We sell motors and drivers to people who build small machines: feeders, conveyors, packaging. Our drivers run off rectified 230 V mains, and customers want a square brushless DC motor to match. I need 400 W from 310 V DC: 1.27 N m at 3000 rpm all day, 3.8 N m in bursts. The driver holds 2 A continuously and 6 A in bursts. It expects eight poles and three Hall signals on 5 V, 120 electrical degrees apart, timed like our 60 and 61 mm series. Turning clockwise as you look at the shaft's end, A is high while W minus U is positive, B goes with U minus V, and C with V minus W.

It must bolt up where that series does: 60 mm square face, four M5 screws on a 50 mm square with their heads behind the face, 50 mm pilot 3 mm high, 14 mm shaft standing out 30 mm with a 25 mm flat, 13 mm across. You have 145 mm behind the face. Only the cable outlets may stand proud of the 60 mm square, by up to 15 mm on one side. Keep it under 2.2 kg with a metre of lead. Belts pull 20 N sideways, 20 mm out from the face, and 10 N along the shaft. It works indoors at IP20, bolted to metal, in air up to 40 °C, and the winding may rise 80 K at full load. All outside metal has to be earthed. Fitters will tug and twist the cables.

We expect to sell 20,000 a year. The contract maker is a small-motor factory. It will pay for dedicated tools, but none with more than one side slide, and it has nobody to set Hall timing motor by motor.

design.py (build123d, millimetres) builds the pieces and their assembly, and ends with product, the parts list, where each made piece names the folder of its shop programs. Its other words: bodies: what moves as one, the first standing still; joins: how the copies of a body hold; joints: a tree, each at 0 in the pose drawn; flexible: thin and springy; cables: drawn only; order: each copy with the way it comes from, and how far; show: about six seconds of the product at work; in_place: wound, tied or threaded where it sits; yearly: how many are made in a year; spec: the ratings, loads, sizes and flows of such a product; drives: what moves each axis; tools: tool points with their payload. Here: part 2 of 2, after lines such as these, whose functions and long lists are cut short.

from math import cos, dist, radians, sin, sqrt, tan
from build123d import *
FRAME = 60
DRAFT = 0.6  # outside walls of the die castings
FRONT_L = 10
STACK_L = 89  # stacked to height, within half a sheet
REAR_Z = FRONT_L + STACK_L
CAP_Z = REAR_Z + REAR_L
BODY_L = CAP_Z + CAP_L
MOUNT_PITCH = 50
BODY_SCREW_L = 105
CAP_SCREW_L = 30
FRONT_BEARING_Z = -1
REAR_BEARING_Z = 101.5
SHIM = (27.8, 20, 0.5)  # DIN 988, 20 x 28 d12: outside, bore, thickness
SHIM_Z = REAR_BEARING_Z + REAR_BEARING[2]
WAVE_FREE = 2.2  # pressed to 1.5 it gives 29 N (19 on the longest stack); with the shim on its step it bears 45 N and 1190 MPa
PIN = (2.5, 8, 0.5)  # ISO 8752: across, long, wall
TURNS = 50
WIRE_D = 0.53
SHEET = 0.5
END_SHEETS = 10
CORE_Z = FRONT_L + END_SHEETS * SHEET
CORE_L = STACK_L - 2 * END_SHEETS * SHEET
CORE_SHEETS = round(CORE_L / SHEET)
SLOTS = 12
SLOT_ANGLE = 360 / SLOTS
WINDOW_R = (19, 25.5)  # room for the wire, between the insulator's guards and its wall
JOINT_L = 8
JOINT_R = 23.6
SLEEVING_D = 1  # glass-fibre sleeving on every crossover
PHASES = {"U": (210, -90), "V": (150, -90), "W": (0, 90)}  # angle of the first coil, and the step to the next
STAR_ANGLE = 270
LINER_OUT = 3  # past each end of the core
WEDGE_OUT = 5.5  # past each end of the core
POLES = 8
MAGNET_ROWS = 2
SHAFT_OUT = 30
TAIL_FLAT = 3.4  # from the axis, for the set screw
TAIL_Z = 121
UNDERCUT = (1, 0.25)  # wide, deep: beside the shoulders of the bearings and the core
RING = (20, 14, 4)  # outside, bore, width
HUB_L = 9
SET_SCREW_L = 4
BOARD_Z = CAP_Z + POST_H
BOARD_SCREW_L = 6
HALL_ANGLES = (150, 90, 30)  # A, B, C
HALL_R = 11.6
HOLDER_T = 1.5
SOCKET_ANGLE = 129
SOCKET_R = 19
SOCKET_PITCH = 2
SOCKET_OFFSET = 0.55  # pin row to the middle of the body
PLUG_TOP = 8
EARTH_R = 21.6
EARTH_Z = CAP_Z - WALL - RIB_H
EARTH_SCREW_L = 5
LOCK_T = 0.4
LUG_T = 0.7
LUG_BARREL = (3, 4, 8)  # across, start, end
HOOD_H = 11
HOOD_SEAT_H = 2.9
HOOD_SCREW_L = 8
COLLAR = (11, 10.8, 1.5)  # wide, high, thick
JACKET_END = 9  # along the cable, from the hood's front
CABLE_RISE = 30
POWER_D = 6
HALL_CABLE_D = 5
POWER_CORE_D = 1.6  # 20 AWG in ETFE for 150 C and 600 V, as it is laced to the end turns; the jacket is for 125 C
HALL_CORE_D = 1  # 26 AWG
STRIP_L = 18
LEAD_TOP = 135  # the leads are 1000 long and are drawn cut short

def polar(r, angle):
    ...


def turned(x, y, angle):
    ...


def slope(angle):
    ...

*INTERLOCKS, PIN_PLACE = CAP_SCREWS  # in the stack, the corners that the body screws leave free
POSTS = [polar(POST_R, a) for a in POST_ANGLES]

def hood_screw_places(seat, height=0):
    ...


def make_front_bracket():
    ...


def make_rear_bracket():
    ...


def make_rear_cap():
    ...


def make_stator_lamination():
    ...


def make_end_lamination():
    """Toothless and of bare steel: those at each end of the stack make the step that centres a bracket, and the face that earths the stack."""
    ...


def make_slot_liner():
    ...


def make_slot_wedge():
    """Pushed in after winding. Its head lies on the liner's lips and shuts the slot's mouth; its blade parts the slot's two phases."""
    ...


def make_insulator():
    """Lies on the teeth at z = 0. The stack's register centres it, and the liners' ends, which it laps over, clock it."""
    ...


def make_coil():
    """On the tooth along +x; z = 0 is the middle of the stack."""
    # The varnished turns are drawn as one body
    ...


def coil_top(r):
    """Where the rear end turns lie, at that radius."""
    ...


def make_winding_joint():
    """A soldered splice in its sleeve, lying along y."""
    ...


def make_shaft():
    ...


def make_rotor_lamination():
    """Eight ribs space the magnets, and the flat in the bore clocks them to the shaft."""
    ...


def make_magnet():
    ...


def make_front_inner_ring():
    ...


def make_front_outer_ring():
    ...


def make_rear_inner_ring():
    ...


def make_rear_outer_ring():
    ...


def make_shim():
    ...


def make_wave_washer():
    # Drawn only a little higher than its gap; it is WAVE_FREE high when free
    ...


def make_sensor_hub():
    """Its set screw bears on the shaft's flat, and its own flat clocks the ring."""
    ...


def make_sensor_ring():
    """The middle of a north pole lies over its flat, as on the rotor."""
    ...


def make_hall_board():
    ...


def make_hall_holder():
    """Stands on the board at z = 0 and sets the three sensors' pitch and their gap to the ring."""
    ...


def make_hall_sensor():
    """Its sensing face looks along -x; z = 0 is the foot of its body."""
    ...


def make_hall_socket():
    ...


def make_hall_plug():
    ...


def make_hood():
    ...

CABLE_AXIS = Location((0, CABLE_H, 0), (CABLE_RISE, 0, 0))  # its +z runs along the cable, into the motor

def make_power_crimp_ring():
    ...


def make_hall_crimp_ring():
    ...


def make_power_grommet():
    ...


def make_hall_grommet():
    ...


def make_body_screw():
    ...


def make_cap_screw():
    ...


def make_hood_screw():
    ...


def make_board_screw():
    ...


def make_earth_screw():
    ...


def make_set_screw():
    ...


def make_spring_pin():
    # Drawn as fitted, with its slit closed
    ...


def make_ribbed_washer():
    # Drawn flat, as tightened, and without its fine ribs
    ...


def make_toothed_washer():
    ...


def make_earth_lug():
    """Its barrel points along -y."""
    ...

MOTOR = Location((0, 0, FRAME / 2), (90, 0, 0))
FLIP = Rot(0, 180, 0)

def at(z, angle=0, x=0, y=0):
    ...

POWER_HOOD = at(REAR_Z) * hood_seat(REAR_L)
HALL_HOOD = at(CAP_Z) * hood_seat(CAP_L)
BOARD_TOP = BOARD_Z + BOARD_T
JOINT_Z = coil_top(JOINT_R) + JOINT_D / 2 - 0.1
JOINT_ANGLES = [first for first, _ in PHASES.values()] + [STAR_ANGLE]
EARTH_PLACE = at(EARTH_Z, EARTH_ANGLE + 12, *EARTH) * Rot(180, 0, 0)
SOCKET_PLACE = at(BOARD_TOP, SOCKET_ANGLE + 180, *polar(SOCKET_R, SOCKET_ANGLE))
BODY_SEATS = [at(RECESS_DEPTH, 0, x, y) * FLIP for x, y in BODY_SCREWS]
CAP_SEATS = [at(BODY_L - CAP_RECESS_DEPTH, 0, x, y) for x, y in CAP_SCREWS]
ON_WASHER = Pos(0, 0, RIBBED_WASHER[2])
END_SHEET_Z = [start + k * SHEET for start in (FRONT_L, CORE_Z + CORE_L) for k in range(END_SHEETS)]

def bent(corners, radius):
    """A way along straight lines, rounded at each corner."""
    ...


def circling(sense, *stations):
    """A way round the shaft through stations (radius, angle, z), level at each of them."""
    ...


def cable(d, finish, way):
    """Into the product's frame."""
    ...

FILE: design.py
def outlet(seat, d, cores):
    """A jacket from under its hood upward, and each core's way from its stripped end down through that jacket."""
    axis = Plane(MOTOR.inverse() * seat * CABLE_AXIS)
    radius = 3.3 * d
    knee = axis.origin - axis.z_dir * (COLLAR[2] + radius * slope((90 - CABLE_RISE) / 2))
    jacket = bent([(0, LEAD_TOP - FRAME / 2, knee.Z), knee, axis.origin + axis.z_dir * JACKET_END], radius)
    ways = []
    for _, (x, y) in cores:
        way = [(point + axis.x_dir * x + heading.cross(axis.x_dir) * y, heading) for point, heading in jacket]
        spread = way[0][0] - jacket[0][0]
        ways.append([(way[0][0] + spread * 2.5 + Vector(0, STRIP_L, 0), (Vector(0, -1, 0) - spread * 0.2).normalized()), *way])
    return cable(d, "black plastic", jacket), ways


def power_cables():
    gap, radius = POWER_CORE_D / 2 + 0.05, 3.2 * POWER_CORE_D
    # U, V, W and earth; the earth core's green and yellow stripes are drawn as one colour
    cores = [("yellow plastic", (-gap, gap)), ("green plastic", (-gap, -gap)), ("blue plastic", (gap, -gap)), ("#9ab820 plastic", (gap, gap))]
    jacket, ways = outlet(POWER_HOOD, POWER_D, cores)
    runs = [jacket]
    lug = Plane(MOTOR.inverse() * EARTH_PLACE * Pos(0, -LUG_BARREL[2], LOCK_T + LUG_BARREL[0] / 2 + 0.1))
    for (colour, (x, y)), way, angle in zip(cores, ways, JOINT_ANGLES[:3] + [None]):
        start, heading = way.pop()
        side = 1 if x < 0 else -1
        down = start + heading * (radius + y + gap) * slope((90 - CABLE_RISE) / 2)
        across = Vector(down.X, EARTH_R + 0.4, down.Z)
        way += bent([start, down, across, across + Vector(-side * cos(radians(15)), -sin(radians(15)), 0) * 4], radius)
        level = min(down.Z, EARTH_Z - POWER_CORE_D / 2 - 0.2)  # clear of the bracket's ribs
        if angle is None:
            way += circling(side, *[(EARTH_R, a, level) for a in (55, 30, 5)]) + [(lug.origin, lug.y_dir)]
        else:
            ahead = Vector(*polar(side, angle + 90), 0)
            way += circling(side, *[(EARTH_R, a, level) for a in range(90 + side * 35, angle - side * 50, side * 25)])
            way += [(Vector(*polar(JOINT_R, angle), JOINT_Z) - ahead * JOINT_L / 2, ahead)]
        runs.append(cable(POWER_CORE_D, colour, way))
    return runs


def winding_wires():
    """Sleeved crossovers, laced to the end turns, join every third coil; each phase starts in its own joint and ends in the star joint."""
    runs = []
    for lane, (first, step) in enumerate(PHASES.values()):
        r, sense = WINDOW_R[0] + 0.6 + (SLEEVING_D + 0.1) * lane, step // abs(step)
        for a in range(first, first + 3 * step, step):
            low, high = coil_top(r), coil_top(r) + SLEEVING_D / 2 + 0.1
            runs.append(cable(SLEEVING_D, "white plastic", circling(sense, (r, a + 3 * sense, low), *[(r, a + sense * k, high) for k in (20, 45, 70)], (r, a + step - 3 * sense, low))))
        last = (first + 3 * step) % 360
        if last != STAR_ANGLE:
            side = 1 if last < STAR_ANGLE else -1
            ahead = Vector(*polar(side, STAR_ANGLE + 90), 0)
            start = (Vector(*polar(JOINT_R, last), coil_top(JOINT_R)), Vector(*polar(side, last + 90), 0.2).normalized())
            runs.append(cable(SLEEVING_D, "white plastic", [start, (Vector(*polar(JOINT_R, STAR_ANGLE), JOINT_Z), ahead)]))
    return runs


def hall_cables():
    colours = ("red", "black", "yellow", "green", "blue")  # +5 V, ground, A, B, C
    cores = [(f"{colour} plastic", polar(HALL_CORE_D, a)) for colour, a in zip(colours, (18, 90, 162, 306, 234))]
    jacket, ways = outlet(HALL_HOOD, HALL_CABLE_D, cores)
    runs, radius = [jacket], 3.5 * HALL_CORE_D
    for k, ((colour, (_, lane)), way) in enumerate(zip(cores, ways)):
        start, heading = way.pop()
        x, y = turned(SOCKET_R - SOCKET_OFFSET, (2 - k) * SOCKET_PITCH, SOCKET_ANGLE)
        down = start + heading * (radius + lane + 1.5) * slope((90 - CABLE_RISE) / 2)
        way += bent([start, down, (down.X, y + 4, down.Z), (x, y, down.Z), (x, y, BOARD_TOP + PLUG_TOP)], radius)
        runs.append(cable(HALL_CORE_D, colour, way))
    return runs


if __name__ == "__main__":
    stator_sheet, end_sheet, rotor_sheet = make_stator_lamination(), make_end_lamination(), make_rotor_lamination()
    liner, wedge, insulator, coil, joint = make_slot_liner(), make_slot_wedge(), make_insulator(), make_coil(), make_winding_joint()
    magnet, sensor, hood, ribbed_washer, spring_pin = make_magnet(), make_hall_sensor(), make_hood(), make_ribbed_washer(), make_spring_pin()
    body_screw, cap_screw, hood_screw, board_screw = make_body_screw(), make_cap_screw(), make_hood_screw(), make_board_screw()
    assembly = Compound(children=[
        at(0) * make_front_bracket(),  # Front bracket-1
        at(REAR_Z) * make_rear_bracket(),  # Rear bracket-1
        at(CAP_Z) * make_rear_cap(),  # Rear cap-1
        *[at(z) * end_sheet for z in END_SHEET_Z],  # End lamination
        *[at(CORE_Z + k * SHEET) * stator_sheet for k in range(CORE_SHEETS)],  # Stator lamination
        *[at(z - PIN[1] / 2, 0, *PIN_PLACE) * spring_pin for z in (FRONT_L, REAR_Z)],  # Spring pin
        *[at(CORE_Z - LINER_OUT, (k + 0.5) * SLOT_ANGLE) * liner for k in range(SLOTS)],  # Slot liner
        at(CORE_Z) * FLIP * insulator,  # Insulator-1
        at(CORE_Z + CORE_L) * insulator,  # Insulator-2
        *[at(CORE_Z + CORE_L / 2, k * SLOT_ANGLE) * coil for k in range(SLOTS)],  # Coil
        *[at(CORE_Z + CORE_L + WEDGE_OUT, (k + 0.5) * SLOT_ANGLE) * Rot(180, 0, 0) * wedge for k in range(SLOTS)],  # Slot wedge
        *[at(JOINT_Z, a) * Pos(JOINT_R, 0, 0) * joint for a in JOINT_ANGLES],  # Winding joint
        at(0) * make_shaft(),  # Shaft-1
        *[at(CORE_Z + k * SHEET) * rotor_sheet for k in range(CORE_SHEETS)],  # Rotor lamination
        *[at(CORE_Z + row * CORE_L / MAGNET_ROWS, k * 360 / POLES) * magnet for row in range(MAGNET_ROWS) for k in range(POLES)],  # Magnet
        at(FRONT_BEARING_Z) * make_front_inner_ring(),  # Front inner ring-1
        at(FRONT_BEARING_Z) * make_front_outer_ring(),  # Front outer ring-1
        at(REAR_BEARING_Z) * make_rear_inner_ring(),  # Rear inner ring-1
        at(REAR_BEARING_Z) * make_rear_outer_ring(),  # Rear outer ring-1
        at(SHIM_Z) * make_shim(),  # Shim-1
        at(SHIM_Z + SHIM[2]) * make_wave_washer(),  # Wave washer-1
        *[seat * ribbed_washer for seat in BODY_SEATS + CAP_SEATS],  # Ribbed washer
        *[seat * ON_WASHER * body_screw for seat in BODY_SEATS],  # Body screw
        EARTH_PLACE * make_toothed_washer(),  # Toothed washer-1
        EARTH_PLACE * Pos(0, 0, LOCK_T) * make_earth_lug(),  # Earth lug-1
        EARTH_PLACE * Pos(0, 0, LOCK_T + LUG_T) * make_earth_screw(),  # Earth screw-1
        at(TAIL_Z) * make_sensor_hub(),  # Sensor hub-1
        at(TAIL_Z) * make_sensor_ring(),  # Sensor ring-1
        at(TAIL_Z + (RING[2] + HUB_L) / 2, 0, 0, TAIL_FLAT + SET_SCREW_L) * Rot(-90, 0, 0) * make_set_screw(),  # Set screw-1
        at(BOARD_Z) * make_hall_board(),  # Hall board-1
        at(BOARD_TOP) * make_hall_holder(),  # Hall holder-1
        *[at(BOARD_TOP + HOLDER_T, a) * Pos(HALL_R, 0, 0) * sensor for a in HALL_ANGLES],  # Hall sensor
        SOCKET_PLACE * make_hall_socket(),  # Hall socket-1
        SOCKET_PLACE * make_hall_plug(),  # Hall plug-1
        *[at(BOARD_TOP, 0, x, y) * board_screw for x, y in POSTS],  # Board screw
        *[seat * ON_WASHER * cap_screw for seat in CAP_SEATS],  # Cap screw
        POWER_HOOD * CABLE_AXIS * make_power_crimp_ring(),  # Power crimp ring-1
        HALL_HOOD * CABLE_AXIS * make_hall_crimp_ring(),  # Hall crimp ring-1
        POWER_HOOD * make_power_grommet(),  # Power grommet-1
        HALL_HOOD * make_hall_grommet(),  # Hall grommet-1
        *[seat * hood for seat in (POWER_HOOD, HALL_HOOD)],  # Hood
        *[place * hood_screw for seat in (POWER_HOOD, HALL_HOOD) for place in hood_screw_places(seat, HOOD_SEAT_H)],  # Hood screw
    ])


def copies(name, count, first=1):
    return [f"{name}-{k}" for k in range(first, first + count)]


def put(names, way=None, travel=0):
    step = {"put": [names] if isinstance(names, str) else names}
    return {**step, "from": list(way), "travel": travel} if way else step


def stacking(sheets):
    return [put(sheets[0]), *[put(sheet, REAR, 2) for sheet in sheets[1:]]]


def outward(angle):
    x, z = polar(1, angle)
    return round(x, 4), 0, round(z, 4)


FRONT, REAR, ABOVE = (0, 1, 0), (0, -1, 0), (0, 0, 1)
STACK = copies("End lamination", END_SHEETS) + copies("Stator lamination", CORE_SHEETS) + copies("End lamination", END_SHEETS, END_SHEETS + 1)
ROTOR_SHEETS = copies("Rotor lamination", CORE_SHEETS)
MAGNETS = copies("Magnet", POLES * MAGNET_ROWS)
COILS = copies("Coil", SLOTS)
LINERS = copies("Slot liner", SLOTS)
WEDGES = copies("Slot wedge", SLOTS)
ALONG_LEAD = (0, round(cos(radians(CABLE_RISE + DRAFT)), 5), round(sin(radians(CABLE_RISE + DRAFT)), 5))
PAINT = "#2a2c34 paint"
NYLON = "PA6-GF30 V0"
LAMINATION = "electrical steel M400-50A"
BARE_STEEL = "steel DC01"
PAPER = "card"

product = {
    "name": "Square brushless DC motor, 60 mm, 310 V, 400 W",
    "yearly": 20000,
    "pieces": {
        "Front bracket": {"folder": "front_bracket", "material": "aluminium A380", "finish": PAINT},
        "Rear bracket": {"folder": "rear_bracket", "material": "aluminium A380", "finish": PAINT},
        "Rear cap": {"folder": "rear_cap", "material": "aluminium A380", "finish": PAINT},
        "Stator lamination": {"folder": "stator_lamination", "material": LAMINATION, "finish": PAINT},
        "End lamination": {"folder": "end_lamination", "material": BARE_STEEL, "finish": PAINT},
        "Spring pin": {"bought": "slotted spring pin ISO 8752 2.5 x 8", "material": "spring steel", "finish": "zinc steel"},
        "Slot liner": {"folder": "slot_liner", "material": PAPER, "finish": "white plastic"},
        "Slot wedge": {"folder": "slot_wedge", "material": NYLON, "finish": "#e8e4d4 plastic"},
        "Insulator": {"folder": "insulator", "material": NYLON, "finish": "#e8e4d4 plastic"},
        "Coil": {"bought": f"enamelled copper wire {WIRE_D} mm, class F, {TURNS} turns", "material": "copper", "finish": "copper", "grams": 19.4},
        "Winding joint": {"bought": "solder splice in glass-fibre sleeve 2.6 x 8, 1.5 kV", "material": "copper", "finish": "white plastic", "grams": 0.2},
        "Shaft": {"folder": "shaft", "material": "steel C45", "finish": "steel"},
        "Rotor lamination": {"folder": "rotor_lamination", "material": LAMINATION, "finish": "steel"},
        "Magnet": {"bought": "arc magnet NdFeB N42SH, 2 x 39.5, 34 degrees, nickel-plated", "material": "neodymium", "finish": "nickel", "grams": 5.3},
        "Front inner ring": {"bought": "BEARING 6002"},
        "Front outer ring": {"bought": "BEARING 6002"},
        "Rear inner ring": {"bought": "BEARING 6001"},
        "Rear outer ring": {"bought": "BEARING 6001"},
        "Shim": {"bought": "shim ring DIN 988 20 x 28 x 0.5", "material": "spring steel", "finish": "steel"},
        "Wave washer": {"bought": f"bearing wave washer 25 x 20 x 0.3, free height {WAVE_FREE}", "material": "spring steel", "finish": "blackened steel", "flexible": True},
        "Ribbed washer": {"bought": "ribbed conical lock washer S 3, 3.2 x 5.5 x 0.45", "material": "spring steel", "finish": "blackened steel"},
        "Body screw": {"bought": f"motor through bolt M3 x {BODY_SCREW_L}, hexagon socket head, class 8.8", "material": "steel", "finish": "blackened steel",
                       "threads": [{"male": True, "d": 3, "pitch": 0.5, "from": [0, 0, 18 - BODY_SCREW_L], "to": [0, 0, -BODY_SCREW_L]}]},
        "Toothed washer": {"bought": "toothed lock washer DIN 6798 A 3.2", "material": "spring steel", "finish": "zinc steel"},
        "Earth lug": {"bought": "crimp ring terminal M3, 0.5 mm2, protective earth", "material": "copper", "finish": "tin"},
        "Earth screw": {"bought": f"ISO7045 M3x{EARTH_SCREW_L}"},
        "Sensor hub": {"folder": "sensor_hub", "material": "brass C360", "finish": "brass"},
        "Sensor ring": {"bought": "bonded NdFeB ring magnet 20 x 14 x 4 with a flat in its bore, 8 poles", "material": "neodymium", "finish": "dark grey plastic", "grams": 3.8},
        "Set screw": {"bought": f"ISO4026 M3x{SET_SCREW_L} with locking patch", "finish": "blackened steel"},
        "Hall board": {"folder": "hall_board", "material": "FR4", "finish": "green plastic"},
        "Hall holder": {"folder": "hall_holder", "material": NYLON, "finish": "#e8e4d4 plastic"},
        "Hall sensor": {"bought": "Hall latch SS41F, flat TO-92, 5 V 6 mA", "material": "epoxy", "finish": "black plastic", "grams": 0.12},
        "Hall socket": {"bought": "header JST B5B-PH-K, 5 ways, 2 A, 105 C", "material": "PA6", "finish": "white plastic", "grams": 0.3},
        "Hall plug": {"bought": "plug JST PHR-5 with crimp contacts, 2 A, 105 C", "material": "PA6", "finish": "white plastic", "grams": 0.3},
        "Board screw": {"bought": f"ISO7045 M2.5x{BOARD_SCREW_L} with locking patch"},
        "Cap screw": {"bought": f"ISO4762 M3x{CAP_SCREW_L}", "finish": "blackened steel"},
        "Power crimp ring": {"bought": f"crimp sleeve for {POWER_D} mm jacket, 3 long, hexagon crimp", "material": "brass", "finish": "brass"},
        "Hall crimp ring": {"bought": f"crimp sleeve for {HALL_CABLE_D} mm jacket, 3 long, hexagon crimp", "material": "brass", "finish": "brass"},
        "Power grommet": {"folder": "power_grommet", "material": "rubber EPDM", "finish": "black rubber"},
        "Hall grommet": {"folder": "hall_grommet", "material": "rubber EPDM", "finish": "black rubber"},
        "Hood": {"folder": "hood", "material": NYLON, "finish": "#2a2c34 plastic"},
        "Hood screw": {"bought": f"ISO4762 M2.5x{HOOD_SCREW_L} with locking patch", "finish": "blackened steel"},
    },
    "bodies": {
        "frame": ["Front bracket-1"],
        "rotor": ["Shaft-1", *ROTOR_SHEETS, *MAGNETS, "Front inner ring-1", "Rear inner ring-1", "Sensor hub-1", "Sensor ring-1", "Set screw-1"],
    },
    "joins": [
        *[[a, b, "weld"] for a, b in zip(STACK, STACK[1:])],  # a laser seam along each corner relief, which also earths every sheet
        *[["Spring pin-1", piece, "press"] for piece in ("Front bracket-1", STACK[0])],
        *[["Spring pin-2", piece, "press"] for piece in ("Rear bracket-1", STACK[-1])],
        *[[coil, insulator, "glue"] for coil in COILS for insulator in copies("Insulator", 2)],  # impregnating varnish
        *[[piece, coil, "glue"] for pieces in (LINERS, WEDGES) for piece, coil in zip(pieces, COILS)],  # the same
        # Each joint is soldered to the wire's end, sleeved, and then laced and varnished to its coil
        *[[f"Winding joint-{k + 1}", COILS[round(a / SLOT_ANGLE)], "solder"] for k, a in enumerate(JOINT_ANGLES)],
        *[[sheet, "Shaft-1", "press"] for sheet in ROTOR_SHEETS[round(UNDERCUT[0] / SHEET):]],
        # Each magnet clings to the core between two ribs, and heat-cured epoxy bonds it to all the sheets under it
        *[[magnet, ROTOR_SHEETS[(2 * (k // POLES) + 1) * CORE_SHEETS // (2 * MAGNET_ROWS)], "magnet"] for k, magnet in enumerate(MAGNETS)],
        ["Front outer ring-1", "Front bracket-1", "glue"],  # retaining compound, good for 150 C
        ["Front inner ring-1", "Shaft-1", "press"],
        ["Rear inner ring-1", "Shaft-1", "press"],
        ["Sensor ring-1", "Sensor hub-1", "glue"],
        ["Hall holder-1", "Hall board-1", "glue"],
        *[[sensor, "Hall holder-1", "glue"] for sensor in copies("Hall sensor", 3)],
        *[[part, "Hall board-1", "solder"] for part in copies("Hall sensor", 3) + ["Hall socket-1"]],
        ["Hall plug-1", "Hall socket-1", "press"],  # its contacts and its friction lock hold it, and a hand pulls it out
    ],
    "joints": [{"name": "shaft", "type": "hinge", "on": "frame", "moves": "rotor", "at": [0, 0, FRAME / 2], "axis": [0, 1, 0]}],
    "drives": [{"joint": "shaft", "by": ["Coil-1", "Magnet-1"], "rated": 1.27, "peak": 3.8, "speed": 18000, "brake": False}],
    "tools": [{"on": "Shaft-1", "at": [0, 20, FRAME / 2], "payload_kg": 2}],  # 20 N across the shaft
    # Supply, both from a driver in its own cabinet, which also holds the fuse, the current limit, the overload trip and the stop circuit:
    # - 310 V DC bus, 1.8 A rated and 5.4 A peak: power cable, 4 x 20 AWG, ETFE cores, 600 V; U yellow, V green and W blue to Winding joint-1 to -3,
    #   star point in Winding joint-4. Earth goes to Earth lug-1 on the rear bracket; the bare end sheets and the spring pins carry it on
    #   to the welded stack and the front bracket, and the cap screws to the cap.
    #   At rated load, with hot magnets, the winding loses 31 W, iron and bearings 14 W. Bolted to the machine's metal, the winding should rise 64 to 78 K.
    # - 5 V, under 25 mA: Hall cable, 5 x 26 AWG, to Hall plug-1; red +5 V, black ground; A yellow, B green and C blue to the driver's Hall inputs.
    "cables": power_cables() + winding_wires() + hall_cables(),
    "order": [
        {"group": "stack", "steps": [*stacking(STACK), put("Spring pin-1", FRONT, 10), put("Spring pin-2", REAR, 10)]},
        put("@stack"),
        put(LINERS, REAR, STACK_L),
        put("Insulator-1", FRONT, 15),
        put("Insulator-2", REAR, 15),
        {"put": COILS, "in_place": "wound"},
        put(WEDGES, FRONT, STACK_L + 10),  # chamfered end first; the crossovers lie across the slots' rear ends
        put(copies("Winding joint", len(JOINT_ANGLES)), REAR, 10),
        {"group": "rear end", "steps": [
            put("Rear bracket-1"),
            *[put(name, FRONT, 25) for name in ("Toothed washer-1", "Earth lug-1", "Earth screw-1", "Wave washer-1", "Shim-1")]]},
        put("@rear end", REAR, 20),  # the power cable is first fed out through the bracket's window
        {"group": "rotor", "steps": [
            *stacking(ROTOR_SHEETS),
            put("Shaft-1", FRONT, 120),
            *[put(magnet, outward(k * 360 / POLES), 10) for k, magnet in enumerate(MAGNETS)],
            # The rotor is now balanced; its balancing putty is left off
            put(["Front inner ring-1", "Front outer ring-1"], FRONT, 45),
            put(["Rear inner ring-1", "Rear outer ring-1"], REAR, 35)]},
        put("@rotor", FRONT, 135),
        put("Front bracket-1", FRONT, 50),
        put(copies("Ribbed washer", 4), FRONT, 10),
        put(copies("Body screw", 4), FRONT, 115),
        {"group": "board", "steps": [
            put("Hall board-1"),
            put("Hall holder-1", REAR, 10),
            put(copies("Hall sensor", 3), REAR, 15),
            put("Hall socket-1", REAR, 15)]},
        put("@board", REAR, 25),
        put(copies("Board screw", 3), REAR, 20),
        {"group": "sensor", "steps": [put("Sensor hub-1"), put("Sensor ring-1", FRONT, 10)]},
        put("@sensor", REAR, 15),
        put("Set screw-1", ABOVE, 25),
        put("Hall plug-1", REAR, 15),
        put("Rear cap-1", REAR, 30),
        put(copies("Ribbed washer", 4, 5), REAR, 10),
        put(copies("Cap screw", 4), REAR, 40),
        # The Hall cable is fed out through the cap's window first. Each ring is crimped on its jacket, and the grommet is pushed down the cable and over it
        *[{"group": f"{lead} outlet", "steps": [put(f"{lead} crimp ring-1"), put(f"{lead} grommet-1", ALONG_LEAD, 15)]} for lead in ("Power", "Hall")],
        put("@Power outlet", ABOVE, 15),
        put("@Hall outlet", ABOVE, 15),
        put(copies("Hood", 2), ABOVE, 15),
        put(copies("Hood screw", 4), (0, -round(sin(radians(DRAFT)), 5), 1), 20),
    ],
    "show": [{"move": {"shaft": 1080}, "seconds": 3.5, "steady": True}, {"move": {"shaft": 0}, "seconds": 2.5}],
    "spec": {
        "size": [FRAME, BODY_L + SHAFT_OUT, FRAME + HOOD_H],
        "grams": 2170,  # with about 100 g of leads
        "volts": 310,
        "watts": 400,  # at the shaft
        "ip": 20,
        "mates": [["Front bracket-1", f"holes {MOUNT_PITCH}"]],
        "loads": [{"on": "Shaft-1", "newtons": 20, "way": [0, 0, -1], "at": [0, 20, FRAME / 2]},
                  {"on": "Shaft-1", "newtons": 10, "way": [0, -1, 0], "at": [0, SHAFT_OUT, FRAME / 2]},
                  {"joint": "shaft", "newton_metres": 3.8}],
    },
}
